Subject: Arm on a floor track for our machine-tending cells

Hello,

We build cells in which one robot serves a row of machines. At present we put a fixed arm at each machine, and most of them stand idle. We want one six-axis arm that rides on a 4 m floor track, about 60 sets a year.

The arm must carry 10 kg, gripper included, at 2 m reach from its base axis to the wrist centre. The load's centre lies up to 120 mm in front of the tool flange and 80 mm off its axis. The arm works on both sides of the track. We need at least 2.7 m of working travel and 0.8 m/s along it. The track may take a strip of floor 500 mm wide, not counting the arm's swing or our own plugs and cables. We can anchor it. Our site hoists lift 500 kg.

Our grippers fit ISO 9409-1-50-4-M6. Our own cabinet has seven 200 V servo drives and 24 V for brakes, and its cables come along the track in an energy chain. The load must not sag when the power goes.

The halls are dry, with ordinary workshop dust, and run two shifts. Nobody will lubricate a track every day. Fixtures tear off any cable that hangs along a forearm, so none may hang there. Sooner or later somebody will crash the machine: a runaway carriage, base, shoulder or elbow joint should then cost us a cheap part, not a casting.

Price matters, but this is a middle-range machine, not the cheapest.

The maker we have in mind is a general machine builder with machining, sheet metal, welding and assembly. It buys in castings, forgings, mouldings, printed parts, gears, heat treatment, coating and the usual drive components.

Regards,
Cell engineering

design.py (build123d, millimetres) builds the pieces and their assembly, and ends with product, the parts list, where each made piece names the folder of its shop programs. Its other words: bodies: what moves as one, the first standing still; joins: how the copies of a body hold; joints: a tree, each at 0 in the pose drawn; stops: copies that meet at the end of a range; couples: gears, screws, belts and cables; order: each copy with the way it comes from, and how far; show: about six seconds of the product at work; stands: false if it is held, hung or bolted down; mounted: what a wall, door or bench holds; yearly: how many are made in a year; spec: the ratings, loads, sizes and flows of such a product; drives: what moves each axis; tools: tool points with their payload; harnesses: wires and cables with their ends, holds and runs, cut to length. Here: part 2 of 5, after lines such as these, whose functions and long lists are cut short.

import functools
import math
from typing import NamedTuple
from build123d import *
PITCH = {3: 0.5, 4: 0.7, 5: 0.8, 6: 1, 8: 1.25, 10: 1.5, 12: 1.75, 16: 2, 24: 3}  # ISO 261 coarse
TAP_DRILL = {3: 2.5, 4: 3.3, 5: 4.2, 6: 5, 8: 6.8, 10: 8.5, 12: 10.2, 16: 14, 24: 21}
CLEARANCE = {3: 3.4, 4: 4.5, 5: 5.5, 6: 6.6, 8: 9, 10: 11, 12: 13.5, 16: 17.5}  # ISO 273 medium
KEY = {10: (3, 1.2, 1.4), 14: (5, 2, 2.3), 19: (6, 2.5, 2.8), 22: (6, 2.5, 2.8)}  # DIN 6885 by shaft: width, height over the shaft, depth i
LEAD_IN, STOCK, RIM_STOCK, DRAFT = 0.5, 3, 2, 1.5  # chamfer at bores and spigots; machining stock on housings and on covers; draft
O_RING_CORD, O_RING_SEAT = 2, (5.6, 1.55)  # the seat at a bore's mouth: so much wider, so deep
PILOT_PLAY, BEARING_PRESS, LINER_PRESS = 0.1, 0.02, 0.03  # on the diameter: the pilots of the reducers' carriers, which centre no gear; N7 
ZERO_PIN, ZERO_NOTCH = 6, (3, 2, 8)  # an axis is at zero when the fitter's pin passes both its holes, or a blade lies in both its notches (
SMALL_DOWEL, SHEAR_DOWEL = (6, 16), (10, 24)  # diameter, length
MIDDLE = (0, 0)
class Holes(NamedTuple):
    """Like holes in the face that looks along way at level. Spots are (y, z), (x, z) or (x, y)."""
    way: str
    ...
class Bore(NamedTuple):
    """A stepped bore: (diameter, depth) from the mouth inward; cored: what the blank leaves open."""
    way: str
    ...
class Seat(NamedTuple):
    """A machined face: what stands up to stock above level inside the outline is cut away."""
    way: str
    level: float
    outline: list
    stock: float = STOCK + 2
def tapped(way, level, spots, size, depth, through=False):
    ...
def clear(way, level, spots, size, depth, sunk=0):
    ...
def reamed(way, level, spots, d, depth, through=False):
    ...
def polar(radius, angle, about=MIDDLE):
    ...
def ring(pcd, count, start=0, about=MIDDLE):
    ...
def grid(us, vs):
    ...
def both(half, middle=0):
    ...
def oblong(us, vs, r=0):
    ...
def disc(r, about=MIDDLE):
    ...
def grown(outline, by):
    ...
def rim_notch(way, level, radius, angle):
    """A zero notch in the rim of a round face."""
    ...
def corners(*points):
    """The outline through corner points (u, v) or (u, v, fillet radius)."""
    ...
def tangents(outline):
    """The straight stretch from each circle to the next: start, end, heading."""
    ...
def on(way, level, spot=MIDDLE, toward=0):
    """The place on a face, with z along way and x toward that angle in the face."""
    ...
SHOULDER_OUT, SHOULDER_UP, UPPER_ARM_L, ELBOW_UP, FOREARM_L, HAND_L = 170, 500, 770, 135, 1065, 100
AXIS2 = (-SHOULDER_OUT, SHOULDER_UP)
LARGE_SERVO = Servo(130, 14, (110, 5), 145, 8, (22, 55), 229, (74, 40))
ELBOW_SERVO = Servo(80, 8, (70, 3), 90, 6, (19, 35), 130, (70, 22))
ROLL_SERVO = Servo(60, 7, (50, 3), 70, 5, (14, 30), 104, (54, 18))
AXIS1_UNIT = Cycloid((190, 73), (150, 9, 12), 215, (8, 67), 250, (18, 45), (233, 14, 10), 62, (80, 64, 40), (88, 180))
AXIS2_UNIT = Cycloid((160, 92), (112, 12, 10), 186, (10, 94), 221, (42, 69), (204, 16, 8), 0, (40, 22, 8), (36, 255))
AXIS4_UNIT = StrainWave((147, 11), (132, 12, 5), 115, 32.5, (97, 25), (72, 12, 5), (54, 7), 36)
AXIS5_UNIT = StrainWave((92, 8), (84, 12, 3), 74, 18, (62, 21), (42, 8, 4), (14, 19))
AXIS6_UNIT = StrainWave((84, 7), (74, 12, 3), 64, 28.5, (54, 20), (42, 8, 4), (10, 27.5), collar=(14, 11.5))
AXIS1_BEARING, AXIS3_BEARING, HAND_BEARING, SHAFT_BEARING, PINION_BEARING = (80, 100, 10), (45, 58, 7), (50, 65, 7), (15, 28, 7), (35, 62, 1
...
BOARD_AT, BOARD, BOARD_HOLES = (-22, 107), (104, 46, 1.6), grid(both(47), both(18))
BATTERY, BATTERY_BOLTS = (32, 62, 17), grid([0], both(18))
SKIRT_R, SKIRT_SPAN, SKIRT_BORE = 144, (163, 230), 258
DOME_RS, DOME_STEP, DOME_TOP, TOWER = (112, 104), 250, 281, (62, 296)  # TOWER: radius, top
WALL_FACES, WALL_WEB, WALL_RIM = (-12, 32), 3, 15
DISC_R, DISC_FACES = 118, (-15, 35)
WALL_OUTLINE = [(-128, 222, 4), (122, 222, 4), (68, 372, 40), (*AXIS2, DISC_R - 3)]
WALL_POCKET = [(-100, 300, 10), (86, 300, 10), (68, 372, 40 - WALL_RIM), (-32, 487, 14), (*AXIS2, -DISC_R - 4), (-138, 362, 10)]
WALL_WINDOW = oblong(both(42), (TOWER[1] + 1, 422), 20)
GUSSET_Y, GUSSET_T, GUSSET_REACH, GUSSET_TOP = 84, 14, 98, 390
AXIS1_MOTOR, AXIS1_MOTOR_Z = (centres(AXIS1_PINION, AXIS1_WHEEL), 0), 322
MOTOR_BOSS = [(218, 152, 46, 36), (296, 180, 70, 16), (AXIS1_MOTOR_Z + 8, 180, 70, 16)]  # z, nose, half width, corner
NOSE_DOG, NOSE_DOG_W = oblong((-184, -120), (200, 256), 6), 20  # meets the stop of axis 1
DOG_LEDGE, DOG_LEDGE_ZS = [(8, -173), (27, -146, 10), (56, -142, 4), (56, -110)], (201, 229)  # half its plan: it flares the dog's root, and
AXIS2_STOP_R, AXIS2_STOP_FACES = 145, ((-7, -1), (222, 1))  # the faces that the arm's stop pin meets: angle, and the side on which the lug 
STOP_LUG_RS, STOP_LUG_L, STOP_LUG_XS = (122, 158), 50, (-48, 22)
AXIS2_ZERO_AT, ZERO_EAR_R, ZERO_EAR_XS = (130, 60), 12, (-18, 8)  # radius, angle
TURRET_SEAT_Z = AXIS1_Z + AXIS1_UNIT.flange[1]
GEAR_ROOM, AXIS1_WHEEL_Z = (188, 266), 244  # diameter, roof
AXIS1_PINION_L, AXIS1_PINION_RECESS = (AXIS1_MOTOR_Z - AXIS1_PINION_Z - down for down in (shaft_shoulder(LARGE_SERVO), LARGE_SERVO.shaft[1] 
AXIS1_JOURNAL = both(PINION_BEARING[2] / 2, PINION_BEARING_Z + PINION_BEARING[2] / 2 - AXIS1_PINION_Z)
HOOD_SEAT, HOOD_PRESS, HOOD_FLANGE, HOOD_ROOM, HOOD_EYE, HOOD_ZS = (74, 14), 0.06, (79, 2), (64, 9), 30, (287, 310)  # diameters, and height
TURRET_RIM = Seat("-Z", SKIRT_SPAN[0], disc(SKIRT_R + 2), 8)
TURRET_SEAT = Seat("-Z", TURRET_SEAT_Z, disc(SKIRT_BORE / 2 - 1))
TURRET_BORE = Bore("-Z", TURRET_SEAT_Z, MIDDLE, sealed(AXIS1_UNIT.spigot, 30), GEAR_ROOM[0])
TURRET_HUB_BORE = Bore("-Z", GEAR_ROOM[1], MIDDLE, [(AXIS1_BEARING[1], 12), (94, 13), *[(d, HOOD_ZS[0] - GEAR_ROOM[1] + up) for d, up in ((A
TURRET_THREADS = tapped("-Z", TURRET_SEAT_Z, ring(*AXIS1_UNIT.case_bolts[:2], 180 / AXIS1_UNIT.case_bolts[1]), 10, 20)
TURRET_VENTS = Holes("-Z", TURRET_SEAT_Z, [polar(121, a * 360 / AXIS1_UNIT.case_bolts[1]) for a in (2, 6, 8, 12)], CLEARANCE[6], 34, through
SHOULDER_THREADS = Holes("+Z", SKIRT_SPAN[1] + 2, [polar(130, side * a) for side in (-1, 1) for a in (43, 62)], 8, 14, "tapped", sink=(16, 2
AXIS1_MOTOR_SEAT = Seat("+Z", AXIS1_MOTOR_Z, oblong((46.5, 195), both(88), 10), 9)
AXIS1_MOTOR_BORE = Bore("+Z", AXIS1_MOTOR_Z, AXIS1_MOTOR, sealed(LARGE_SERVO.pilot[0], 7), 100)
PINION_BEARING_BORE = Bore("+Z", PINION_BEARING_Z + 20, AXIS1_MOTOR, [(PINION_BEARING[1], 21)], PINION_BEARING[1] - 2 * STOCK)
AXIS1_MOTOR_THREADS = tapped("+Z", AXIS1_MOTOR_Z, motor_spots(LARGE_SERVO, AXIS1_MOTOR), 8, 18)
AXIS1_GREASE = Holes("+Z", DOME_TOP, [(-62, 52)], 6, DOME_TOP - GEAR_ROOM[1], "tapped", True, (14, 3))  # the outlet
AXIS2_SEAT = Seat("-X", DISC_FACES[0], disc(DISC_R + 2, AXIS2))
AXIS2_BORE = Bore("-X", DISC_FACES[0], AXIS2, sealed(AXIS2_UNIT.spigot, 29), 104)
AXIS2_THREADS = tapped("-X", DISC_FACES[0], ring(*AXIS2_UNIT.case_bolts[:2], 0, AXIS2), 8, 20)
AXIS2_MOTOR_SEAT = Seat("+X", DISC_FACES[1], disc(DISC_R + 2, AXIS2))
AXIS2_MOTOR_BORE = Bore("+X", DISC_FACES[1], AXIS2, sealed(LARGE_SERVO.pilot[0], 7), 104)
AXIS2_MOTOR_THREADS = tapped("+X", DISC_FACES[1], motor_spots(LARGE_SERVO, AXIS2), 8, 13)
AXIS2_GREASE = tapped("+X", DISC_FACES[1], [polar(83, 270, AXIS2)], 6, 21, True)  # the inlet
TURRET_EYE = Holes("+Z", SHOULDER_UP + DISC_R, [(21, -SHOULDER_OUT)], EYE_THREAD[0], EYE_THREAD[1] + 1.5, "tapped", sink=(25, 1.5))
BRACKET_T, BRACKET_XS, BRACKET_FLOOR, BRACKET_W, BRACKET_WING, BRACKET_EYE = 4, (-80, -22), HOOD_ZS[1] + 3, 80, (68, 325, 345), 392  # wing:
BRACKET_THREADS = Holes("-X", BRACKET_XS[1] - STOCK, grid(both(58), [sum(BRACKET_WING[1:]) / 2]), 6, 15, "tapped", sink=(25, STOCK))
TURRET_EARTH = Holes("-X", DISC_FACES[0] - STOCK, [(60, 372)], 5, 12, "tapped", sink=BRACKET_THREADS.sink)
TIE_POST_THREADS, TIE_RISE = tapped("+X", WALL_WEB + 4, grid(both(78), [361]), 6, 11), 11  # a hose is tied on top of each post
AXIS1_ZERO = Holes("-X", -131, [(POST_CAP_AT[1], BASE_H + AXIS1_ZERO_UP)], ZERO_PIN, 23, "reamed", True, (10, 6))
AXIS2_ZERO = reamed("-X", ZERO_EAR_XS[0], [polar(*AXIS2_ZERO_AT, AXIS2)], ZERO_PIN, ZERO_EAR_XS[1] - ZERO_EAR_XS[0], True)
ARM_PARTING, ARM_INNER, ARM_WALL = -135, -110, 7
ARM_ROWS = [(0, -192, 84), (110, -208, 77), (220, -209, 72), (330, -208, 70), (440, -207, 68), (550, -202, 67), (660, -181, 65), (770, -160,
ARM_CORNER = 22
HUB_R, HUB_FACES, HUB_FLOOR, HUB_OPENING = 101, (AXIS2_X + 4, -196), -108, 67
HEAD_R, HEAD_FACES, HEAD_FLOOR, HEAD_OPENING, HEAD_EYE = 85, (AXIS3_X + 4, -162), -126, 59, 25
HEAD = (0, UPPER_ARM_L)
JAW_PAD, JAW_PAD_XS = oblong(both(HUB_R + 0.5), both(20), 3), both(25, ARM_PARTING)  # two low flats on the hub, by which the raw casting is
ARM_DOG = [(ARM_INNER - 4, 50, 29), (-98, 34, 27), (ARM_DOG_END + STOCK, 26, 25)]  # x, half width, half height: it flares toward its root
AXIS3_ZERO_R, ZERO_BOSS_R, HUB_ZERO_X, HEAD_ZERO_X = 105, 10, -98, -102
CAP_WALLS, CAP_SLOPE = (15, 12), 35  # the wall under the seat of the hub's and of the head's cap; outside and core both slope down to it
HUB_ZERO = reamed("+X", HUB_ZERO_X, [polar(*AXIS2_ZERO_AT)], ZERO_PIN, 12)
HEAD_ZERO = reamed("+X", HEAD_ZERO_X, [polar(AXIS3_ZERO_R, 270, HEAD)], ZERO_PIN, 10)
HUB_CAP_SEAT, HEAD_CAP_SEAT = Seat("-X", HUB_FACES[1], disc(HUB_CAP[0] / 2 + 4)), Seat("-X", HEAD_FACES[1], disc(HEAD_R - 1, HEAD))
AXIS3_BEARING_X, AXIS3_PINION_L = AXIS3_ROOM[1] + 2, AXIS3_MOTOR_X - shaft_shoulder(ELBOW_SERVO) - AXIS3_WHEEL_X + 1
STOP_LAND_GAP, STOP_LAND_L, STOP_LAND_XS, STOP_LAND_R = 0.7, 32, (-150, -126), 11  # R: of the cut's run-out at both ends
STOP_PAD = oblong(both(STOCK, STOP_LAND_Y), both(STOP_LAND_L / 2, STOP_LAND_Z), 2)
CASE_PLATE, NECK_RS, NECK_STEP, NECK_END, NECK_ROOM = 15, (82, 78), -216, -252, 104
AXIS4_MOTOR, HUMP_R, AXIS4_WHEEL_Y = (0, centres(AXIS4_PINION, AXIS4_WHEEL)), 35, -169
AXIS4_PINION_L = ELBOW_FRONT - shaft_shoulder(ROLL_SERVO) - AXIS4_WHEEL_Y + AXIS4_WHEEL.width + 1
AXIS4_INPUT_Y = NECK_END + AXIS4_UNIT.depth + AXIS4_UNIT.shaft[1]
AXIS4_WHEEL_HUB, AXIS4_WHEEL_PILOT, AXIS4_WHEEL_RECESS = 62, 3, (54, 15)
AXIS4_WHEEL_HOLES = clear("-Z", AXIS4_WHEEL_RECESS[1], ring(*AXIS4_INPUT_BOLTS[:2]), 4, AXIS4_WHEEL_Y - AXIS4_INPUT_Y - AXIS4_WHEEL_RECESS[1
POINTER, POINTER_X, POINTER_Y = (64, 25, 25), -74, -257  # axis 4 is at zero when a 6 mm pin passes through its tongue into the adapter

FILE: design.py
POINTER_TONGUE = Seat("+Z", 8, oblong((10, 46), both(POINTER[1])), POINTER[2] - 8)
POINTER_SEAT = Seat("-X", POINTER_X, oblong((NECK_END - 12, NECK_STEP - 3), both(36), 6))
POINTER_HOLES = clear("+Z", POINTER[2], grid((-25, -12), [0]), 5, POINTER[2], 8)
POINTER_THREADS = tapped("-X", POINTER_X, [(POINTER_Y - u, 0) for u, _ in POINTER_HOLES.spots], 5, 10)
POINTER_PIN = Holes("+Z", POINTER_TONGUE.level, [(25, 0)], 6, POINTER_TONGUE.level, "reamed", True)
POST_CAP_HOLES = clear("+Z", POST_CAP[2], grid([0], both(11)), 5, POST_CAP[2], 8)
POST_CAP_ZERO = reamed("-X", -POST_CAP[0] / 2, [(0, AXIS1_ZERO_UP)], ZERO_PIN, POST_CAP[0], True)
POST_THREADS = tapped("+Z", BASE_H, [(POST_CAP_AT[0], POST_CAP_AT[1] + v) for _, v in POST_CAP_HOLES.spots], 5, 10)
ADAPTER_D, ADAPTER_T, ADAPTER_PILOT, TUBE_PILOT, LINER_SEAT, LINER_PLAY = 144, 16, 2, 3, AXIS4_LINER.seat[1], 0.04
ADAPTER_Y = NECK_END - AXIS4_UNIT.output[1] + ADAPTER_PILOT
TUBE_D, TUBE_WALL, WELD_PLAY, SOCKET_FLOOR = 90, 3, 0.4, 10  # the tube ends on a shoulder in each flange, so far from its face
FLANGE_BORE, FLANGE_SPIGOT = 80, (TUBE_D - 0.02, 2.5)  # faces and spigots of both flanges are ground in one setting after welding
ROOT_FLANGE, ROOT_COLLAR, ROOT_PCD = (140, 8), (102, 34), 122
ROOT_BOLTS = ring(ROOT_PCD, 12, 15)
ROOT_Y = ADAPTER_Y - ADAPTER_T
ADAPTER_HOLES = clear("+Z", ADAPTER_T - TUBE_PILOT, ring(*AXIS4_UNIT.output_bolts[:2]), 5, ADAPTER_T - TUBE_PILOT - ADAPTER_PILOT, 5.5)
ADAPTER_THREADS = tapped("+Z", ADAPTER_T, ROOT_BOLTS, 6, ADAPTER_T, True)
ADAPTER_PIN = Holes("-X", -ADAPTER_D / 2, [(0, ADAPTER_Y - POINTER_Y + POINTER_PIN.spots[0][0])], 6, 6, "reamed")
ROOT_HOLES = clear("+Z", ROOT_FLANGE[1], ROOT_BOLTS, 6, ROOT_FLANGE[1])
ROOT_DOWEL = reamed("+Z", ROOT_FLANGE[1], [polar(ROOT_PCD / 2, 270)], SMALL_DOWEL[0], ROOT_FLANGE[1], True)  # a dowel at each end carries the zero of axis 4 to the wrist
ADAPTER_DOWEL = reamed("+Z", ADAPTER_T, ROOT_DOWEL.spots, SMALL_DOWEL[0], SMALL_DOWEL[1] / 2)
END_FLANGE, END_FLANGE_T, END_COLLAR_TOP, END_BOLTS, END_DOWEL_R = oblong(both(66), both(72), 10), 14, 22, grid(both(50), both(52)), 60
END_HOLES = clear("+Z", END_FLANGE_T, END_BOLTS, 8, END_FLANGE_T)
END_DOWEL = reamed("+Z", END_FLANGE_T, [(0, END_DOWEL_R)], SMALL_DOWEL[0], END_FLANGE_T, True)

# ---------------------------------------------------------------- wrist; y from axis 5
WRIST_HALF, WRIST_HIGH, WRIST_BACK, WRIST_WALL, WRIST_END_WALL, CHEEK_R = 80, 68, 350, 7, 16, 58
FORK_HALF, FORK_ROOT, FORK_HUB_R, FORK_HUBS = 56, 155, 54, (-42, 47)
NOSE_TIP, NOSE_HIGH, NOSE_R, NOSE_RIB_HALF = 120, 46, 30, 32
AXIS5_MOTOR_Y, AXIS6_MOTOR_Y, WRIST_MOTOR_X = 175, 255, 64
MOTOR_PLATE, MOTOR_PLATE_SLOTS, BELT_TAKE_UP = (100, 64, 5), grid(both(41), both(22)), 2
SIDE_POCKET = oblong((62, 310), both(46), 10)
LID_OUTLINE, LID_OPENING, LID_Z, LID_T = oblong(both(50), (180, 340), 10), oblong(both(37), (192, 326), 8), 70, 5
LID_RIB = oblong(both(6), (FORK_ROOT + 5, 184), 3)  # between the lid's seat and the fork
SIDE_COVER_OUTLINE, SIDE_COVER_H, SIDE_COVER_RIM = [(0, 0, 56), (304, -34, 22), (304, 34, 22)], 21, 13
SIDE_COVER_SPOTS = [*grid((20, 120, 215, 296), both(51)), (-51.5, 0)]
SIDE_COVER_HOLES = Holes("+Z", SIDE_COVER_H, SIDE_COVER_SPOTS, CLEARANCE[4], SIDE_COVER_H, through=True, sink=(12, 15))
AXIS5_X = -57
WRIST_SIDE_SEATS = [Seat(way, side * WRIST_HALF, oblong((-CHEEK_R - 2, WRIST_BACK), both(WRIST_HIGH))) for way, side in (("-X", -1), ("+X", 1))]
WRIST_MOTOR_SEATS = [Seat(way, side * WRIST_MOTOR_X, oblong(both(53, y), both(45), 10), 3) for way, side, y in (("-X", -1, AXIS5_MOTOR_Y), ("+X", 1, AXIS6_MOTOR_Y))]
MOTOR_PLATE_THREADS = [tapped(seat.way, seat.level, [(y + u, v) for u, v in MOTOR_PLATE_SLOTS], 5, 10, True) for seat, y in zip(WRIST_MOTOR_SEATS, (AXIS5_MOTOR_Y, AXIS6_MOTOR_Y))]
SIDE_COVER_THREADS = [tapped(seat.way, seat.level, SIDE_COVER_SPOTS, 4, 8) for seat in WRIST_SIDE_SEATS]
AXIS5_BORE = Bore("-X", -WRIST_HALF, MIDDLE, [(AXIS5_UNIT.flange[0] + 1, WRIST_HALF + AXIS5_X + AXIS5_UNIT.flange[1]), (AXIS5_UNIT.body, 40)], 68)
AXIS5_THREADS = tapped("-X", AXIS5_X + AXIS5_UNIT.flange[1], ring(*AXIS5_UNIT.case_bolts[:2]), 3, 7, True)
TRUNNION_STEPS, TRUNNION_BORE = [(38, 31, 37), (HAND_BEARING[0], 37, 44.5), (53.98, 44.5, 68), (78, 68, 74)], 24  # diameter, from, to
TRUNNION_SEAT = Bore("+X", WRIST_HALF, MIDDLE, [(80, 12), (54, 35)], 48)
TRUNNION_THREADS = tapped("+X", TRUNNION_STEPS[3][1], ring(66, 6), 4, 12)
TRUNNION_HOLES = clear("+Z", TRUNNION_STEPS[3][2], TRUNNION_THREADS.spots, 4, 6)
SHAFT_BEARING_XS = (TRUNNION_STEPS[0][1] + AXIS6_SEAL[2] + 1, TRUNNION_STEPS[-1][2] - SHAFT_BEARING[2])  # behind the seal that keeps the mitre gears' grease from the belt
CROSS_SHAFT_STEPS = [(BEVEL_BORE, 12, BEVEL_BACK), (AXIS6_SEAL[0], BEVEL_BACK, SHAFT_BEARING_XS[0]), (SHAFT_BEARING[0], SHAFT_BEARING_XS[0], 75), (14, 75, 94)]
CROSS_SHAFT_KEYS = [(BEVEL_BORE, 20, 12), (14, 84, 14)]  # shaft, middle, length
LID_SEAT = Seat("+Z", LID_Z, oblong(both(56), (174, 346)))
LID_THREADS = tapped("+Z", LID_Z, [*grid(both(44), (190, 255, 320)), *grid([0], (186, 331))], 4, LID_Z - WRIST_HIGH + WRIST_WALL, True)
WRIST_BACK_SEAT = Seat("+Y", WRIST_BACK, oblong(both(WRIST_HALF), both(WRIST_HIGH + 2)), 6)
WRIST_PILOT = Bore("+Y", WRIST_BACK, MIDDLE, [(TUBE_D, TUBE_PILOT + 1)])
WRIST_THREADS = tapped("+Y", WRIST_BACK, END_BOLTS, 8, 18.5)
WRIST_DOWEL = reamed("+Y", WRIST_BACK, [(0, -END_DOWEL_R)], SMALL_DOWEL[0], SMALL_DOWEL[1] / 2)
WRIST_LEDGE_ZS, WRIST_LEDGE_FRONT = (2, 17), 308  # its clip is screwed from above, under the lid
WRIST_CLIP_THREAD = tapped("+Z", WRIST_LEDGE_ZS[1], [(WRIST_CLIP[1], WRIST_LEDGE_FRONT + 11)], 6, WRIST_LEDGE_ZS[1] - WRIST_LEDGE_ZS[0], True)
WRIST_CABLE_HOLE = Holes("+Y", WRIST_BACK - TUBE_PILOT - 1, [(0, 28)], 25, WRIST_END_WALL - TUBE_PILOT - 1, through=True)
FORK_ZERO = Seat("+Z", FORK_HUB_R - ZERO_NOTCH[1], [(x, 0, ZERO_NOTCH[0] / 2) for x in (FORK_HUBS[0] - ZERO_NOTCH[2], FORK_HUBS[0] + 2)], ZERO_NOTCH[1] + 0.5)
TUBE_Y = ROOT_Y - SOCKET_FLOOR
TUBE_L = TUBE_Y + FOREARM_L - WRIST_BACK - SOCKET_FLOOR

# ---------------------------------------------------------------- tilting body and tool flange
HAND_FACES, HAND_R, HAND_DISC, HAND_NOSE_R, HAND_COLLAR, AXIS6_Y = (-39, 44), 44, (54, -12), 37, (42, -57), -68
HAND_LUG, HAND_LUG_TOP, HAND_STEP, HAND_STEP_TOP = oblong((-2, 36), (-16, 26), 5), 54, oblong((-1, 35), (9, 25), 4), 60
HAND_SEATS = [Seat("-X", HAND_FACES[0], disc(HAND_DISC[0] + 2), 6), Seat("+X", HAND_FACES[1], disc(HAND_R + 2), 6), Seat("-Y", AXIS6_Y, disc(HAND_COLLAR[0] + 2), 6)]
HAND_PILOT = Bore("-X", HAND_FACES[0], MIDDLE, [(AXIS5_UNIT.output[0], 3)])
HAND_BORE = Bore("+X", HAND_FACES[1], MIDDLE, [(HAND_BEARING[1] - BEARING_PRESS, HAND_BEARING[2]), (60, 72)], 54)
AXIS6_BORE, AXIS6_O_RING = Bore("-Y", AXIS6_Y, MIDDLE, [(AXIS6_UNIT.body, AXIS6_UNIT.depth + O_RING_SEAT[1]), (40, 48)], 34), AXIS6_UNIT.body - 2 * O_RING_CORD  # the ring lies on the floor of the bore
HAND_HOLES = clear("+X", HAND_FACES[1] - HAND_BORE.steps[1][1], ring(*AXIS5_UNIT.output_bolts[:2]), 4, 8)
AXIS6_THREADS = tapped("-Y", AXIS6_Y, ring(*AXIS6_UNIT.case_bolts[:2]), 3, 6)
HAND_GREASE = tapped("+Z", HAND_LUG_TOP, [(17, 0)], 6, HAND_LUG_TOP - HAND_BORE.steps[1][0] / 2, True)
HAND_VENT, HAND_BOSS_R = tapped("+Z", 42, [(0, -32)], 6, 22, True), 10  # the outlet, in a boss on the neck
AXIS6_ZERO_ANGLE = 255  # between two screws of the reducer
HAND_ZEROS = [rim_notch("-X", HAND_FACES[0], HAND_DISC[0], 90), rim_notch("-Y", AXIS6_Y, HAND_COLLAR[0], AXIS6_ZERO_ANGLE)]
TOOL_D, TOOL_PILOT, TOOL_RECESS = 63, 3, (31.5, 6)  # ISO 9409-1-50-4-M6
TOOL_T = HAND_L + AXIS6_Y - AXIS6_UNIT.output[1] + TOOL_PILOT
TOOL_THREADS = tapped("+Z", TOOL_T, ring(50, 4, 45), 6, 7)
TOOL_PIN = Holes("+Z", TOOL_T, [polar(25, 90)], 6, 6, "reamed")
TOOL_HOLES = clear("+Z", TOOL_T, ring(*AXIS6_UNIT.output_bolts[:2], 22.5), 4, TOOL_T - TOOL_PILOT, 6)
TOOL_ZERO = rim_notch("+Z", TOOL_T, TOOL_D / 2, AXIS6_ZERO_ANGLE)


# ================================================================ features
def outlined(outline, plane=Plane.XY):
    if len(outline) == 1:
        edges = [Edge.make_circle(outline[0][2], Plane(outline[0][:2]))]
    else:
        edges, runs = [], tangents(outline)
        for (u, v, r), (_, arrive, old), (leave, end, new) in zip(outline, runs[-1:] + runs[:-1], runs):
            if r:
                swing = (new - old) % 360 if r > 0 else -((old - new) % 360)
                edges.append(Edge.make_three_point_arc(arrive, polar(r, old + swing / 2 - 90, (u, v)), leave))
            edges.append(Edge.make_line(leave, end))
    with BuildSketch(plane) as sketch:
        make_face(edges)
    return sketch.sketch


def prism(axis, outline, start, end, draft=0, mode=Mode.ADD):
    """The outline extruded along the axis from start to end, narrowing by draft."""
    plane = {"X": Plane.YZ.offset(start), "Y": Plane.XZ.offset(-start), "Z": Plane.XY.offset(start)}[axis]
    solid = plane * extrude(outlined(outline), abs(end - start), taper=draft, mode=Mode.PRIVATE).solid()
    add(solid if (end > start) != (axis == "Y") else solid.mirror(plane), mode=mode)


def parted(axis, outline, low, high, draft=DRAFT, parting=0):
    """A prism that is drafted both ways from the mould's parting."""
    with BuildPart() as halves:
        prism(axis, outline, parting, low, draft)
        prism(axis, outline, parting, high, draft)
    return halves.part


def turned(profile, axis="Z", about=MIDDLE, mode=Mode.ADD):
    """Corner points (radius, place along the axis[, fillet]) revolved."""
    plane = Plane(on("+" + axis, 0, about))
    revolve(outlined(corners(*profile), Plane(plane.origin, plane.x_dir, -plane.y_dir)), Axis(plane.origin, plane.z_dir), mode=mode)


def stepped(steps, bores=(), edge=LEAD_IN):
    """The half section of a turned piece from (diameter, from, to) outside and inside; every outer corner is chamfered."""
    sharp = [(d / 2, z) for d, *span in steps for z in span] + [(d / 2, z) for d, *span in (bores or [(0, steps[0][1], steps[-1][2])])[::-1] for z in span[::-1]]
    profile = []
    for before, here, after in zip(sharp[-1:] + sharp[:-1], sharp, sharp[1:] + sharp[:1]):
        a, b = Vector(before) - Vector(here), Vector(after) - Vector(here)
        cut = here[0] and edge and b.cross(a).Z > 0 and min(a.length, b.length) > 2 * edge
        profile += [tuple(Vector(here) + way.normalized() * edge)[:2] for way in (a, b)] if cut else [here]
    return profile


def run_out(holes):
    """How much deeper than its thread or reamed length a blind hole is drilled."""
    return 0 if holes.through else {"tapped": 3 * PITCH.get(holes.d, 0), "reamed": 1, "drilled": 0}[holes.kind]


def machine(*features):
    """Cuts seats, bores and holes."""
    cutters = []
    for f in features:
        if isinstance(f, Seat):
            prism(f.way[1], f.outline, f.level, f.level + f.stock * (1 if f.way[0] == "+" else -1), mode=Mode.SUBTRACT)
            continue
        if isinstance(f, Bore):
            spots, profile, top = [f.spot], [], 0
            for d, depth in f.steps:
                profile += [(d / 2 + LEAD_IN, -top), (d / 2, -top - LEAD_IN)] if (d, depth) == lead_in_step(f) else [(d / 2, -top)]
                profile, top = profile + [(d / 2, -depth)], depth
        else:
            spots, (sink_d, sunk), depth = f.spots, f.sink, f.depth + f.through * 0.5
            profile = [(sink_d / 2, 0.5), (sink_d / 2, -sunk), (f.d / 2, -sunk)] if sunk else [(f.d / 2, 0)]
            core = [(f.d / 2, -depth), (TAP_DRILL[f.d] / 2, -depth)] if f.kind == "tapped" and run_out(f) else []
            profile += [*core, (core[-1][0] if core else f.d / 2, -depth - run_out(f))]
        with BuildPart(mode=Mode.PRIVATE) as cutter:
            turned([(0, profile[0][1]), (0, profile[-1][1]), *profile[::-1]])
        cutters += [on(f.way, f.level, spot) * cutter.part for spot in spots]
    if cutters:
        add(cutters, mode=Mode.SUBTRACT)


def lead_in_step(bore):
    """The first step of a bore that is more than an O-ring's seat."""
    return next(step for step in bore.steps if step[1] != O_RING_SEAT[1])


def tooth_flank(module, teeth, backlash):
    """Radius and half angle of an involute tooth at its root, base circle, middle and tip."""
    pitch_r, angle = module * teeth / 2, math.radians(PRESSURE_ANGLE)
    base, root, tip = pitch_r * math.cos(angle), pitch_r - 1.25 * module, pitch_r + module
    involute = lambda a: math.tan(a) - a
    half = lambda r: math.degrees((math.pi * module / 2 - backlash) / (2 * pitch_r) + involute(angle) - involute(math.acos(min(base / r, 1))))
    start = max(base, root + 0.1 * module)
    return [(r, half(r)) for r in (root, start, 0.6 * start + 0.4 * tip, tip)]


def toothed(gear, backlash=BACKLASH):
    flank, edges = tooth_flank(gear.module, gear.teeth, backlash), []
    for middle in (360 * k / gear.teeth for k in range(gear.teeth)):
        rise, fall = ([polar(r, middle + side * half) for r, half in flank] for side in (-1, 1))
        edges += [Edge.make_line(*rise[:2]), Edge.make_three_point_arc(*rise[1:]), Edge.make_three_point_arc(rise[3], polar(flank[3][0], middle), fall[3]),
                  Edge.make_three_point_arc(*fall[:0:-1]), Edge.make_line(*fall[1::-1]), Edge.make_line(fall[0], polar(flank[0][0], middle + 360 / gear.teeth - flank[0][1]))]
    return Face(Wire(edges))


def keyway(shaft, start, end):
    width, _, depth = KEY[shaft]
    prism("Z", oblong((0, shaft / 2 + depth), both(width / 2)), start, end, mode=Mode.SUBTRACT)


def key_outline(width, middle, length):
    return [(0, z, width / 2) for z in both((length - width) / 2, middle)]


def fitted_key(shaft, start, end):
    width, proud, _ = KEY[shaft]
    prism("X", key_outline(width, (start + end) / 2, end - start), 0, shaft / 2 + proud)


def slot(spot, size, du=0, dv=0):
    return [(spot[0] - du, spot[1] - dv, CLEARANCE[size] / 2), (spot[0] + du, spot[1] + dv, CLEARANCE[size] / 2)]


def eyes(spots, size, about=MIDDLE):
    return [disc(CLEARANCE[size] / 2, (about[0] + u, about[1] + v)) for u, v in spots]


def flat_piece(outline, cutouts, thickness, *features):
    with BuildPart() as plate:
        with BuildSketch():
            add(outlined(outline))
            for cutout in cutouts:
                add(outlined(cutout), mode=Mode.SUBTRACT)
        extrude(amount=thickness, dir=(0, 0, 1))
        machine(*features)
    return plate.part


def round_piece(profile, *features):
    with BuildPart() as piece:
        turned(profile)
        machine(*features)
    return piece.part


def centred(size, r=0, about=MIDDLE):
    return oblong(both(size[0] / 2, about[0]), both(size[1] / 2, about[1]), r)


# ================================================================ track
def make_beam():
    section = oblong(both(BEAM_W / 2), (0, BEAM_H), BEAM_R)
    with BuildPart() as beam:
        prism("X", section, *both(BEAM_L / 2))
        prism("X", grown(section, -BEAM_WALL), *both(BEAM_L / 2), mode=Mode.SUBTRACT)
        machine(BEAM_THREADS, BEAM_DOWELS, BEAM_ZERO, BEAM_ANCHORS, BEAM_EARTH)
    return beam.part

def make_rail_strip():
    return flat_piece(STRIP_TOP.outline, [], STRIP_H, STRIP_GROOVE, *STRIP_RELIEFS, STRIP_THREADS, STRIP_EYE)


def make_rack_strip():
    return flat_piece(RACK_STRIP_TOP.outline, [], RACK_STRIP_H, RACK_STRIP_STEP, *RACK_STRIP_RELIEFS, RACK_STRIP_THREADS, RACK_STRIP_DOWELS)


def make_switch_flag():
    length, width, height = FLAG
    with BuildPart() as flag:
        prism("Y", corners((-length / 2 - height, 0), (length / 2 + height, 0), (length / 2, height), (-length / 2, height)), *both(width / 2))
    return flag.part


def make_rack():
    m, slope = PINION.module, math.tan(math.radians(PRESSURE_ANGLE))
    half = RACK_PITCH / 4 - BACKLASH / 2
    tooth = [(-half - 1.25 * m * slope, 1.25 * m), (-half + m * slope, -m), (half - m * slope, -m), (half + 1.25 * m * slope, 1.25 * m)]
    end, back = (RACK_L - RACK_GAP) / 2, RACK_SIZE - m
    with BuildPart() as rack:
        with BuildSketch():
            Polygon((-end, back), (-end, 1.25 * m), *[((k - RACK_TEETH // 2) * RACK_PITCH + u, v) for k in range(RACK_TEETH) for u, v in tooth], (end, 1.25 * m), (end, back), align=None)
        extrude(amount=RACK_SIZE)
        machine(RACK_HOLES, RACK_DOWELS)
    return rack.part


def channel(us, floor, tops, t):
    """The section of a sheet bent to a U with an inner radius of one thickness."""
    return corners((us[0], tops[0]), (us[0], floor, 2 * t), (us[1], floor, 2 * t), (us[1], tops[1]), (us[1] - t, tops[1]), (us[1] - t, floor + t, t), (us[0] + t, floor + t, t), (us[0] + t, tops[0]))


TRAY_SECTION = channel(both(TRAY_W / 2), 0, (TRAY_H, TRAY_H), TRAY_T)


def make_middle_tray():
    with BuildPart() as tray:
        prism("X", TRAY_SECTION, 0, TRAY_L)
    return tray.part


def make_end_tray():
    t = TRAY_T
    with BuildPart() as tray:
        prism("X", TRAY_SECTION, 0, TRAY_L - TRAY_END)
        end_lip = corners((0, 0), (TRAY_L, 0, 2 * t), (TRAY_L, TRAY_H), (TRAY_L - t, TRAY_H), (TRAY_L - t, t, t), (0, t))
        prism("Y", end_lip, *both(TRAY_W / 2 - 3 * t))
    return tray.part


def make_stop_block():
    with BuildPart() as stop:
        prism("X", centred((STOP_W, STOP_H)), 0, STOP_L)
        machine(STOP_HOLES, STOP_DOWELS, STOP_THREAD)
    return stop.part


def rail_section(play=0):
    w, waist, h = RAIL_W / 2 + play, RAIL_WAIST / 2 + play, RAIL_H
    side = [(w, -play), (w, 0.45 * h), (waist, 0.58 * h), (waist, 0.68 * h), (w, 0.8 * h), (w, 0.95 * h + play), (w - 0.05 * h, h + play)]
    return corners(*side, *[(-y, z) for y, z in side[::-1]])


def make_rail():
    with BuildPart() as rail:
        prism("X", rail_section(), *both(BEAM_L / 2))
        machine(RAIL_HOLES)
    return rail.part


BLOCK_THREADS = tapped("+Z", BLOCK_H, grid(both(BLOCK_BOLTS / 2), both(BLOCK_BOLTS / 2)), 8, BLOCK_THREAD + 1)
BLOCK_PORT = tapped("+X", BLOCK_L / 2, [(0, BLOCK_H - 9.5)], 6, 7)


def make_guide_block():
    with BuildPart() as block:
        prism("X", oblong(both(BLOCK_W / 2), (BLOCK_GAP, BLOCK_H), 1), *both(BLOCK_STEEL / 2))
        prism("X", oblong(both(BLOCK_W / 2 - 1), (BLOCK_GAP + 0.5, BLOCK_H - 2), 2), *both(BLOCK_L / 2))  # end caps and wipers
        prism("X", rail_section(0.15), *both(BLOCK_L / 2), mode=Mode.SUBTRACT)
        machine(BLOCK_THREADS, BLOCK_PORT)
    return block.part


# ================================================================ carriage
def make_carriage_plate():
    with BuildPart() as plate:
        prism("Z", PLATE_OUTLINE, -PLATE_T, 0)
        machine(*PLATE_BORES, BLOCK_HOLES, STRIKER_HOLES, FOOT_THREADS, PLATE_DOWELS, DRIVE_THREADS, DRAW_THREADS, PLATE_HOLDS)
        machine(PUMP_THREADS, METER_THREADS, OILER_THREADS, TRACK_CLIP_THREADS, PLATE_STRIKER_DOWEL, PLATE_EARTH, TOW_THREADS)
    return plate.part


DRIVE_PLATE_OUTLINE = centred(DRIVE_PLATE, 8)
DRIVE_PLATE_SLOTS = [Seat("-Z", DRIVE_PLATE[2] + 0.5, slot(spot, 6, dv=DRIVE_SLIDE), DRIVE_PLATE[2] + 0.5) for spot in DRIVE_SLOTS]


def make_drive_plate():
    return flat_piece(DRIVE_PLATE_OUTLINE, [], DRIVE_PLATE[2], *DRIVE_PLATE_SLOTS, DRIVE_PLATE_BORE, DRIVE_PLATE_HOLES, DRIVE_PLATE_THREAD)


def make_draw_block():
    return flat_piece(centred(DRAW_BLOCK), [], DRAW_BLOCK[2], DRAW_HOLES, DRAW_EYE)


def striker_outline(stock=0):
    """A round head that covers the buffer, on a leg that hangs from the plate."""
    (inner, outer), top, r = STRIKER_SIDES, STRIKER_TOP + stock, 10
    return [(*BUFFER_AT, BUFFER_D / 2 + 1), (outer + r, STRIKER_TOP - r, -r), (outer, top, 0), (inner, top, 0), (inner, RAIL_Z, 0), *[(STRIKER_WAIST - r, z, -r) for z in both(-FLAG[1], FLAG_Z)]]


def make_striker():
    with BuildPart() as striker:
        prism("X", striker_outline(), *both(STRIKER_T / 2))
        machine(STRIKER_THREADS, STRIKER_DOWEL, STRIKER_ZERO, SWITCH_THREADS)
    return striker.part


def make_oiler_block():
    return flat_piece(oblong(OILER_SPAN, both(OILER_W / 2)), [], OILER_H, OILER_HOLES, OILER_THREAD, OILER_PORT, OILER_WAY)


AXLE_PROFILE = stepped([(AXLE_THREAD[0], -AXLE_THREAD[1], 0), (AXLE_JOURNAL[0], 0, AXLE_JOURNAL[1]), (AXLE_HEAD[0], AXLE_JOURNAL[1], AXLE_JOURNAL[1] + AXLE_HEAD[1])])
AXLE_RELIEF = (6.2, 3)
AXLE_SEATS = [Seat(way, x, oblong(both(AXLE_HEAD[0] / 2), (0, AXLE_HEAD[0]))) for way, x in zip(("-X", "+X"), both(AXLE_FLATS / 2))]  # spanner flats


def make_felt_axle():
    with BuildPart() as axle:
        turned(AXLE_PROFILE)
        turned(stepped([(AXLE_JOURNAL[0], -AXLE_RELIEF[1], 0)], [(AXLE_RELIEF[0], -AXLE_RELIEF[1], 0)], 0), mode=Mode.SUBTRACT)
        machine(*AXLE_SEATS, AXLE_WAY, AXLE_OUTLET)
    return axle.part


FELT_BORE = 12


def make_felt_wheel():
    with BuildPart() as wheel:
        extrude(toothed(FELT_WHEEL, backlash=0), FELT_WHEEL.width, (0, 0, 1))
        Hole(FELT_BORE / 2)
    return wheel.part


def gear_blank(gear, hubs, bores):
    """The half section of a gear's blank: teeth from z = 0, then hubs (diameter, end)."""
    ends = [gear.width] + [end for _, end in hubs]
    return stepped([(gear.module * (gear.teeth + 2), 0, gear.width), *[(d, start, end) for (d, end), start in zip(hubs, ends)]], bores, 0.3)


def hobbed(gear, blank):
    root = gear.module * (gear.teeth / 2 - 1.5)
    with BuildPart() as wheel:
        turned(blank)
        turned(stepped([(4 * root, 0, gear.width)], [(2 * root, 0, gear.width)], 0), mode=Mode.SUBTRACT)
        extrude(Face(toothed(gear).outer_wire(), [Wire.make_circle(root)]), gear.width, (0, 0, 1))
    return wheel.part


def grub_thread(hub_d, shaft, z):
    """For the M4 set screw that bears on the key."""
    return tapped("+X", hub_d / 2, [(0, z)], 4, (hub_d - shaft) / 2, True)


PINION_BLANK = gear_blank(PINION, [PINION_HUB], [(PINION_RECESS[0], 0, PINION_RECESS[1]), (GEARBOX_SHAFT[0], PINION_RECESS[1], PINION_HUB[1])])
AXIS1_PINION_BORES = [(PINION_RECESS[0], 0, AXIS1_PINION_RECESS), (LARGE_SERVO.shaft[0], AXIS1_PINION_RECESS, AXIS1_PINION_L)]
AXIS3_PINION_BLANK = gear_blank(AXIS3_PINION, [(33, AXIS3_PINION_L)], [(ELBOW_SERVO.shaft[0], 0, AXIS3_PINION_L)])
AXIS4_PINION_BLANK = gear_blank(AXIS4_PINION, [(28, AXIS4_PINION_L)], [(ROLL_SERVO.shaft[0], 0, AXIS4_PINION_L)])
AXIS4_WHEEL_FACE = AXIS4_WHEEL_Y - AXIS4_INPUT_Y
AXIS4_WHEEL_L = AXIS4_WHEEL_FACE + AXIS4_WHEEL_PILOT
AXIS4_WHEEL_BLANK = gear_blank(AXIS4_WHEEL, [(AXIS4_WHEEL_HUB, AXIS4_WHEEL_L)],
                               [(AXIS4_WHEEL_RECESS[0], 0, AXIS4_WHEEL_RECESS[1]), (AXIS4_UNIT.bore, AXIS4_WHEEL_RECESS[1], AXIS4_WHEEL_FACE), (AXIS4_UNIT.shaft[0], AXIS4_WHEEL_FACE, AXIS4_WHEEL_L)])


def axis_1_pinion_blank(stock=0):
    journal = PINION_BEARING[0]
    return gear_blank(AXIS1_PINION, [(journal + 6, AXIS1_JOURNAL[0]), (journal + 2 * stock, AXIS1_JOURNAL[1]), (journal - 1, AXIS1_PINION_L)], AXIS1_PINION_BORES)


def end_washer_profile():
    d, t, screw = END_WASHER
    return stepped([(d, 0, t)], [(CLEARANCE[screw], 0, t)])


def keyed_pinion(gear, blank, shaft, span):
    with BuildPart() as pinion:
        add(hobbed(gear, blank))
        keyway(shaft, *span)
    return pinion.part


def make_track_pinion():
    return keyed_pinion(PINION, PINION_BLANK, GEARBOX_SHAFT[0], (PINION_RECESS[1], PINION_HUB[1]))


def make_axis_1_pinion():
    return keyed_pinion(AXIS1_PINION, axis_1_pinion_blank(), LARGE_SERVO.shaft[0], (AXIS1_PINION_RECESS, AXIS1_PINION_L))


def make_axis_3_pinion():
    return keyed_pinion(AXIS3_PINION, AXIS3_PINION_BLANK, ELBOW_SERVO.shaft[0], (0, AXIS3_PINION_L))


def make_axis_4_pinion():
    return keyed_pinion(AXIS4_PINION, AXIS4_PINION_BLANK, ROLL_SERVO.shaft[0], (0, AXIS4_PINION_L))


def make_axis_4_wheel():
    with BuildPart() as wheel:
        add(hobbed(AXIS4_WHEEL, AXIS4_WHEEL_BLANK))
        machine(AXIS4_WHEEL_HOLES)
    return wheel.part


def make_end_washer():
    return round_piece(end_washer_profile())


def make_small_end_washer():
    d, t, screw = SMALL_END_WASHER
    return flat_piece(disc(d / 2), eyes([MIDDLE], screw), t)


def seal_land(d, start, end, lead_in, stock):
    """Corner points of the track of a shaft seal, with the ramp that leads the lip onto it."""
    return [(d / 2 + stock, start), (d / 2 + stock, end - (lead_in + stock) / math.tan(math.radians(SEAL_RAMP))), (d / 2 - lead_in, end)]


def liner_profile(liner, stock=0):
    (seat_d, seat_l), bore, land = liner.seat, liner.bore / 2, liner.length - LINER_LAND
    start, body = -LINER_FLANGE_T * bool(liner.flange), liner.land / 2 + LINER_STEP
    mouth = [(liner.flange / 2 - LEAD_IN, start), (liner.flange / 2, start + LEAD_IN), (liner.flange / 2, 0), (seat_d / 2, 0)] if liner.flange else [(seat_d / 2 - LEAD_IN, 0), (seat_d / 2, LEAD_IN)]
    return [*mouth, (seat_d / 2, seat_l), (body, seat_l + 2), (body, land), *seal_land(liner.land, land, liner.length, liner.lead_in, stock),
            (bore + LEAD_IN, liner.length), (bore, liner.length - 1.5), (bore, start + 1.5), (bore + 1.5, start)]


def make_axis_1_liner():
    return round_piece(liner_profile(AXIS1_LINER))


def make_axis_3_liner():
    return round_piece(liner_profile(AXIS3_LINER))


def make_axis_4_liner():
    return round_piece(liner_profile(AXIS4_LINER))


# ================================================================ base
@functools.cache
def base_casting():
    """Parted at the top of the foot."""
    top = BASE_H + STOCK
    with BuildPart() as box:
        prism("Z", oblong(both(BOX_W / 2), (40, BOX_BACK + 5.5), 10), FOOT_T, BOX_TOP, DRAFT)
        fillet(box.edges().group_by(Axis.Z)[-1], 4)
    with BuildPart() as casting:
        prism("Z", centred((FOOT_W, FOOT_W), FOOT_R), FOOT_T, -STOCK, DRAFT)
        turned([(0, FOOT_T), (DRUM_FLARE[0], FOOT_T), (DRUM_FLARE[0] - 1, DRUM_FLARE[1], 3), (DRUM_RS[0], DRUM_FLARE[1] + 1, 10), (DRUM_RS[1], top), (0, top)])
        add(box.part)
        for spot in FOOT_BOLTS:
            prism("Z", centred((PAD_W, PAD_W), 9, spot), FOOT_T, PAD_H, 8)
        prism("Z", POST_PLAN, FOOT_T, top, 1.1)
        prism("Z", POST_STEP, FOOT_T, POST_STEP_H, 5)
        prism("Z", disc(STOP_COLLAR[0] / 2 + 3, AXIS1_STOP_AT), BOX_TOP, top, 10)
        for spot in BASE_EYES.spots:
            prism("Z", disc(EYE_PAD / 2, spot), BOX_TOP, top, 10)
    return casting.part


@functools.cache
def base_room():
    with BuildPart() as web:
        prism("Y", oblong(both(DRUM_RS[0]), WEB_ZS), *WEB_YS)
        for (x, z), clamp in ((MAIN_CLAMP_AT, MAIN_CLAMP), (TRACK_CLAMP_AT, SMALL_CLAMP)):
            prism("Y", [(x, level, clamp[3] / 2 + 5) for level in (z, WEB_ZS[1])], *WEB_YS, mode=Mode.SUBTRACT)
    with BuildPart() as room:
        turned([(0, -STOCK), (DRUM_RS[0] - DRUM_WALL + 3, -STOCK), (DRUM_RS[1] - DRUM_WALL + 3, DECK_UNDER, 8), (BASE_PILOT.cored / 2, DECK_UNDER, 8), (BASE_PILOT.cored / 2, BASE_H + STOCK), (0, BASE_H + STOCK)])
        prism("Y", oblong(both(BOX_ROOM_HALF), (FOOT_T + 10, DECK_UNDER - 2), 10), 60, BOX_BACK - BOX_WALL)
        prism("Y", BOX_OPENING, BOX_BACK - BOX_WALL - 10, BOX_BACK + 8)
        prism("X", HATCH_OPENING, 70, BOX_W / 2 + 1)
        add(web.part, mode=Mode.SUBTRACT)
    return room.part


AXIS1_STOP_THREAD = tapped("+Z", BASE_H, [AXIS1_STOP_AT], STOP_STUD[0], BASE_H - DECK_UNDER + 2, True)


def make_base():
    with BuildPart() as base:
        add(base_casting())
        add(base_room(), mode=Mode.SUBTRACT)
        machine(BASE_SOLE, BASE_TOP, BASE_BACK, HATCH_SEAT, BASE_PILOT)
        machine(FOOT_HOLES, FOOT_DOWEL_HOLES, FOOT_DOWEL_SLOT, DECK_HOLES, DECK_HOLDS, PANEL_THREADS, HATCH_THREADS, POST_THREADS, AXIS1_STOP_THREAD)
        machine(DECK_GREASE, DECK_GREASE_WAY, DECK_GREASE_PORT, BASE_EYES, BASE_EARTH, WEB_THREADS)
    return base.part


def stop_pin_profile(stop):
    spigot = [(STOP_SOCKET - STOP_SOCKET_PLAY, -stop.spigot, 0)] if stop.spigot else []
    profile = stepped([(STOP_STUD[0], -stop.spigot - STOP_STUD[1], -stop.spigot), *spigot, (STOP_COLLAR[0], 0, STOP_COLLAR[1]), (STOP_PIN_D, STOP_COLLAR[1], stop.reach)])
    return [(*corner, STOP_ROOT_R) if corner == (STOP_PIN_D / 2, STOP_COLLAR[1]) else corner for corner in profile]


def stop_relief(stop):
    return -stop.spigot - STOP_RELIEF[1], -stop.spigot


STOP_PIN_FLATS = [Seat(way, x, oblong(both(STOP_COLLAR[0] / 2), (0, STOP_COLLAR[1]))) for way, x in zip(("-X", "+X"), both(STOP_FLATS / 2))]


def stop_pin(stop):
    with BuildPart() as pin:
        turned(stop_pin_profile(stop))
        turned(stepped([(STOP_COLLAR[0], *stop_relief(stop))], [(STOP_RELIEF[0], *stop_relief(stop))], 0), mode=Mode.SUBTRACT)
        machine(*STOP_PIN_FLATS)
    return pin.part


def make_stop_bush(stop):
    return Pos(0, 0, stop.reach - stop.bush[1]) * make_ring(STOP_PIN_D, *stop.bush)


def make_long_stop_pin():
    return stop_pin(LONG_STOP)


def make_short_stop_pin():
    return stop_pin(SHORT_STOP)


def make_zero_block():
    return flat_piece(centred(POST_CAP, 4), [], POST_CAP[2], POST_CAP_HOLES, POST_CAP_ZERO)


HANGER_CLIP_HOLE = clear("-Y", HANGER_YS[0], [(-MAIN_CLIP[1], HANGER_CLIP_Z)], 6, HANGER_T)
HANGER_HOLES = clear("+Y", HANGER_YS[1], WEB_THREADS.spots[:2], 4, HANGER_T)
HANGER_FORK = [(MAIN_CLAMP_AT[0], z, MAIN_CLAMP[3] / 2 + 2) for z in (HANGER_ENDS[1], MAIN_CLAMP_AT[1])]


def make_harness_bracket():
    section = channel(HANGER_YS, 0, [HANGER_TOP - z for z in HANGER_ENDS], HANGER_T)
    with BuildPart() as bracket:
        prism("X", [(y, HANGER_TOP - down, r) for y, down, r in section[::-1]], *HANGER_XS)
        prism("Y", HANGER_FORK, WEB_YS[1], HANGER_YS[1], mode=Mode.SUBTRACT)
        machine(HANGER_CLIP_HOLE, HANGER_HOLES)
    return bracket.part


PANEL_CUTOUTS = [*eyes(PANEL_THREADS.spots, 5), centred(POWER_CUTOUT, 2, POWER_SOCKET_AT), disc(TRACK_SOCKET[1] / 2 + 0.2, TRACK_SOCKET_AT), disc(SIGNAL_SOCKET[1] / 2 + 0.2, SIGNAL_SOCKET_AT)]
POWER_SOCKET_THREADS, ROUND_SOCKET_THREADS, BOARD_THREADS, EARTH_THREAD = (
    tapped("-Z", 0, [(at[0] + u, at[1] + v) for at in places for u, v in spots], size, PANEL_T, True) for places, spots, size in
    (([POWER_SOCKET_AT], POWER_SOCKET_BOLTS, 4), ([TRACK_SOCKET_AT, SIGNAL_SOCKET_AT], ROUND_SOCKET_BOLTS, 3), ([BOARD_AT], BOARD_HOLES, 3), ([EARTH_AT], [MIDDLE], 5)))
HATCH_MIDDLE = tuple(sum(span) / 2 for span in HATCH_SPAN)
HATCH_CUTOUTS = eyes(HATCH_THREADS.spots, 4) + eyes(BATTERY_BOLTS, 3, HATCH_MIDDLE)


def make_connector_panel():
    return flat_piece(PANEL_OUTLINE, PANEL_CUTOUTS, PANEL_T, POWER_SOCKET_THREADS, ROUND_SOCKET_THREADS, BOARD_THREADS, EARTH_THREAD)


def make_battery_hatch():
    return flat_piece(HATCH_OUTLINE, HATCH_CUTOUTS, HATCH_T)


def make_encoder_board():
    return flat_piece(centred(BOARD), [disc(1.6, spot) for spot in BOARD_HOLES], BOARD[2])

# ================================================================ turret
def stop_lug(angle, side, root_r, root_l):
    """The outline of a lug whose striking face points at axis 2."""
    points = [(root_r, 0), (STOP_LUG_RS[1], 0), (STOP_LUG_RS[1] - 8, STOP_LUG_L), (root_r, root_l)]
    return corners(*[(*polar(side * along, angle + 90, polar(r, angle, AXIS2)), 5) for r, along in points[::side]])


@functools.cache
def turret_casting():
    """Parted in the plane of the wall, through axis 1."""
    lean, low = math.tan(math.radians(DRAFT)), SKIRT_SPAN[0] - STOCK
    with BuildPart() as wall:
        add(parted("X", WALL_OUTLINE, *WALL_FACES, 2))
        prism("X", WALL_POCKET, WALL_FACES[1], WALL_WEB, 3, Mode.SUBTRACT)
        fillet(wall.faces().filter_by(Plane.YZ).sort_by(Axis.X)[1].edges(), 5)
    with BuildPart() as boss:
        loft([outlined(corners((0, -half - nose * lean), (nose, -half, r), (nose, half, r), (0, half + nose * lean)), Plane.XY.offset(z)) for z, nose, half, r in MOTOR_BOSS], ruled=True)
        (bottom, *_), (top, nose, half, _) = MOTOR_BOSS[0], MOTOR_BOSS[-1]
        prism("Y", corners((0, bottom), (nose + 1, bottom + nose * lean), (nose + 1, top - nose * lean), (0, top)), *both(2 * half), mode=Mode.INTERSECT)
    with BuildPart() as ledge:
        add(parted("X", oblong((DOG_LEDGE[0][1] - 10, 0), DOG_LEDGE_ZS), *both(DOG_LEDGE[-1][0] + 1), 2))
        prism("Z", corners(*DOG_LEDGE, *[(-x, *rest) for x, *rest in DOG_LEDGE[::-1]]), *SKIRT_SPAN, mode=Mode.INTERSECT)
    with BuildPart() as casting:
        turned([(0, low - 4), (SKIRT_R, low), (SKIRT_R, SKIRT_SPAN[1], 5), (DOME_RS[0], SKIRT_SPAN[1] + 3, 5), (DOME_RS[0] - 1, DOME_STEP), (DOME_RS[1] + 1, DOME_STEP + 1, 2),
                (DOME_RS[1], DOME_TOP - 2, 12), (TOWER[0] + 3, DOME_TOP, 4), (TOWER[0], TOWER[1] - 1, 4), (0, TOWER[1] + 1)])
        add([wall.part, boss.part, ledge.part, parted("X", disc(DISC_R, AXIS2), DISC_FACES[0] - STOCK, DISC_FACES[1] + STOCK), parted("X", NOSE_DOG, *both(NOSE_DOG_W / 2), 3)])
        for face, root_l in zip(AXIS2_STOP_FACES, (STOP_LUG_L, 2 * STOP_LUG_L)):
            add(parted("X", stop_lug(*face, STOP_LUG_RS[0], STOP_LUG_L), *STOP_LUG_XS))
            add(parted("X", grown(stop_lug(*face, DISC_R - 20, root_l), 2), WALL_FACES[0] + 1, STOP_LUG_XS[1] + 2, 3))  # ties the lug to disc and wall
        add(parted("X", [(*polar(*AXIS2_ZERO_AT, AXIS2), ZERO_EAR_R), (*polar(DISC_R - 15, AXIS2_ZERO_AT[1], AXIS2), ZERO_EAR_R + 6)], *ZERO_EAR_XS, 3))
        for holes in (BRACKET_THREADS, TURRET_EARTH):
            for spot in holes.spots:
                prism("X", disc(12, spot), 0, holes.level, 3)
        for spot in TIE_POST_THREADS.spots:
            prism("X", disc(9, spot), 0, TIE_POST_THREADS.level, 5)
        for y in both(GUSSET_Y):
            loft([outlined(oblong(both(t / 2, y), (SKIRT_SPAN[1] - 12, z), 3), Plane.YZ.offset(x)) for x, t, z in ((WALL_FACES[0] + 2, GUSSET_T + 2, GUSSET_TOP), (-GUSSET_REACH, GUSSET_T - 3, SKIRT_SPAN[1] + 8))])
    return casting.part


@functools.cache
def turret_room():
    """The gear room of axis 1, with the way up to its motor and the cable window."""
    low, seat, top = SKIRT_SPAN[0] - 10, TURRET_SEAT_Z - STOCK, AXIS1_MOTOR_Z + 10
    shoulder, throat = TURRET_SEAT_Z + TURRET_BORE.steps[-1][1] - STOCK, PINION_BEARING_BORE.cored / 2
    with BuildPart() as room:
        turned([(0, low), (SKIRT_BORE / 2, low), (SKIRT_BORE / 2, seat), (AXIS1_UNIT.spigot / 2 - STOCK, seat), (AXIS1_UNIT.spigot / 2 - STOCK, shoulder), (GEAR_ROOM[0] / 2, shoulder),
                (GEAR_ROOM[0] / 2, GEAR_ROOM[1], 3), (TURRET_HUB_BORE.cored / 2, GEAR_ROOM[1]), (TURRET_HUB_BORE.cored / 2, TOWER[1]), (40, TOWER[1] + 7), (40, top), (0, top)])
        turned([(0, shoulder + 1), (31, shoulder + 1, 3), (31, GEAR_ROOM[1] - 2), (throat, GEAR_ROOM[1] + 1), (throat, PINION_BEARING_BORE.level), (AXIS1_MOTOR_BORE.cored / 2, PINION_BEARING_BORE.level, 10),
                (AXIS1_MOTOR_BORE.cored / 2, top), (0, top)], about=AXIS1_MOTOR)
        prism("X", WALL_WINDOW, WALL_FACES[0], WALL_WEB)
    return room.part


@functools.cache
def shoulder_room():
    left, floor, right = DISC_FACES[0] - STOCK, DISC_FACES[0] + AXIS2_BORE.steps[-1][1] - 2, DISC_FACES[1] + STOCK
    with BuildPart() as room:
        turned(stepped([(AXIS2_UNIT.spigot - 2 * STOCK, left, floor), (AXIS2_BORE.cored, floor, right)], edge=0), "X", AXIS2)
    return room.part


def make_turret():
    with BuildPart() as turret:
        add(turret_casting())
        add([turret_room(), shoulder_room()], mode=Mode.SUBTRACT)
        machine(TURRET_RIM, TURRET_SEAT, TURRET_BORE, TURRET_HUB_BORE, TURRET_THREADS, TURRET_VENTS)
        machine(AXIS1_MOTOR_SEAT, AXIS1_MOTOR_BORE, PINION_BEARING_BORE, AXIS1_MOTOR_THREADS, AXIS1_GREASE, SHOULDER_THREADS)
        machine(AXIS2_SEAT, AXIS2_BORE, AXIS2_THREADS, BRACKET_THREADS, AXIS2_MOTOR_SEAT, AXIS2_MOTOR_BORE, AXIS2_MOTOR_THREADS, AXIS2_GREASE)
        machine(TURRET_EARTH, TIE_POST_THREADS, AXIS1_ZERO, AXIS2_ZERO, TURRET_EYE)
    return turret.part


HOOD_H = HOOD_ZS[1] - HOOD_ZS[0]
HOOD_PROFILE = stepped([(HOOD_FLANGE[0], 0, HOOD_FLANGE[1]), (HOOD_SEAT[0] + HOOD_PRESS, HOOD_FLANGE[1], HOOD_SEAT[1]), (HOOD_SEAT[0] - 2, HOOD_SEAT[1], HOOD_H)],
                       [(HOOD_ROOM[0], 0, HOOD_ROOM[1]), (HOOD_EYE, HOOD_ROOM[1], HOOD_H)])
GLAND_THREADS = tapped("+Z", HOOD_H, ring(GLAND[2], 2), 4, 7.5)


def make_axis_1_hood():
    return round_piece(HOOD_PROFILE, GLAND_THREADS)


BRACKET_CLAMP_THREADS = tapped("-X", BRACKET_XS[0], grid(both(ARM_CLAMP[2] / 2), [BRACKET_EYE]), 4, BRACKET_T, True)
CABLE_EYE, BRACKET_TOP = 28, BRACKET_EYE + 22


def make_cable_bracket():
    out, wall = BRACKET_XS
    with BuildPart() as bracket:
        prism("Y", channel(BRACKET_XS, BRACKET_FLOOR, (BRACKET_TOP, BRACKET_WING[2]), BRACKET_T), *both(BRACKET_W / 2))
        prism("X", oblong(both(BRACKET_WING[0]), BRACKET_WING[1:]), wall - BRACKET_T, wall)
        machine(clear("+X", wall, BRACKET_THREADS.spots, 6, BRACKET_T), Holes("-X", out, [(0, BRACKET_EYE)], CABLE_EYE, BRACKET_T, through=True), BRACKET_CLAMP_THREADS)
    return bracket.part


# ================================================================ upper arm
def arm_loft(rows, inner, corner):
    lean = math.tan(math.radians(2))
    sections = []
    for z, outer, half in rows:
        far, near = half - (ARM_PARTING - outer) * lean, half - (inner - ARM_PARTING) * lean
        sections.append(outlined(corners((outer, -far, corner), (ARM_PARTING, -half), (inner, -near, corner), (inner, near, corner), (ARM_PARTING, half), (outer, far, corner)), Plane.XY.offset(z)))
    loft(sections)


def dish_caps(*depths):
    """Sinks a cone round each cap, down to so far under its seat."""
    rise = 40
    for seat, depth in zip((HUB_CAP_SEAT, HEAD_CAP_SEAT), depths):
        (*about, r), floor = grown(seat.outline, STOCK)[0], seat.level + depth
        turned([(0, floor - rise), (r + rise / math.tan(math.radians(CAP_SLOPE)), floor - rise), (r, floor, 6), (0, floor)], "X", about, Mode.SUBTRACT)


@functools.cache
def arm_casting():
    with BuildPart() as casting:
        arm_loft(ARM_ROWS, ARM_INNER - 0.5, ARM_CORNER)
        dish_caps(-STOCK, -STOCK)
        inner, outer = HUB_FACES[0] + STOCK, HUB_FACES[1] - STOCK
        turned([(0, outer), (HUB_R - 18, outer), (HUB_R - 3, outer + 28, 40), (HUB_R, ARM_PARTING), (HUB_R - 3, ARM_INNER + 10, 4), (HUB_R - 8, ARM_INNER + 13, 3), (HUB_R - 9, inner), (0, inner)], "X")
        add(parted("X", JAW_PAD, *JAW_PAD_XS, 1.1, ARM_PARTING))
        inner, outer = HEAD_FACES[0] + STOCK, HEAD_FACES[1] - STOCK
        turned([(0, outer), (HEAD_R - 3, outer), (HEAD_R, ARM_PARTING), (HEAD_R - 2, inner), (0, inner)], "X", HEAD)
        loft([outlined(oblong(both(wide), both(high, AXIS2_STOP_R), 8), Plane.YZ.offset(x)) for x, wide, high in ARM_DOG], ruled=True)
        add(parted("X", disc(ZERO_BOSS_R + 1.5, HUB_ZERO.spots[0]), ARM_PARTING - 20, HUB_ZERO.level, 2, ARM_PARTING))
        prism("X", disc(ZERO_BOSS_R, HEAD_ZERO.spots[0]), ARM_INNER - 4, HEAD_ZERO.level, 5)
        add(parted("X", STOP_PAD, *STOP_LAND_XS, 2, ARM_PARTING))
    return casting.part
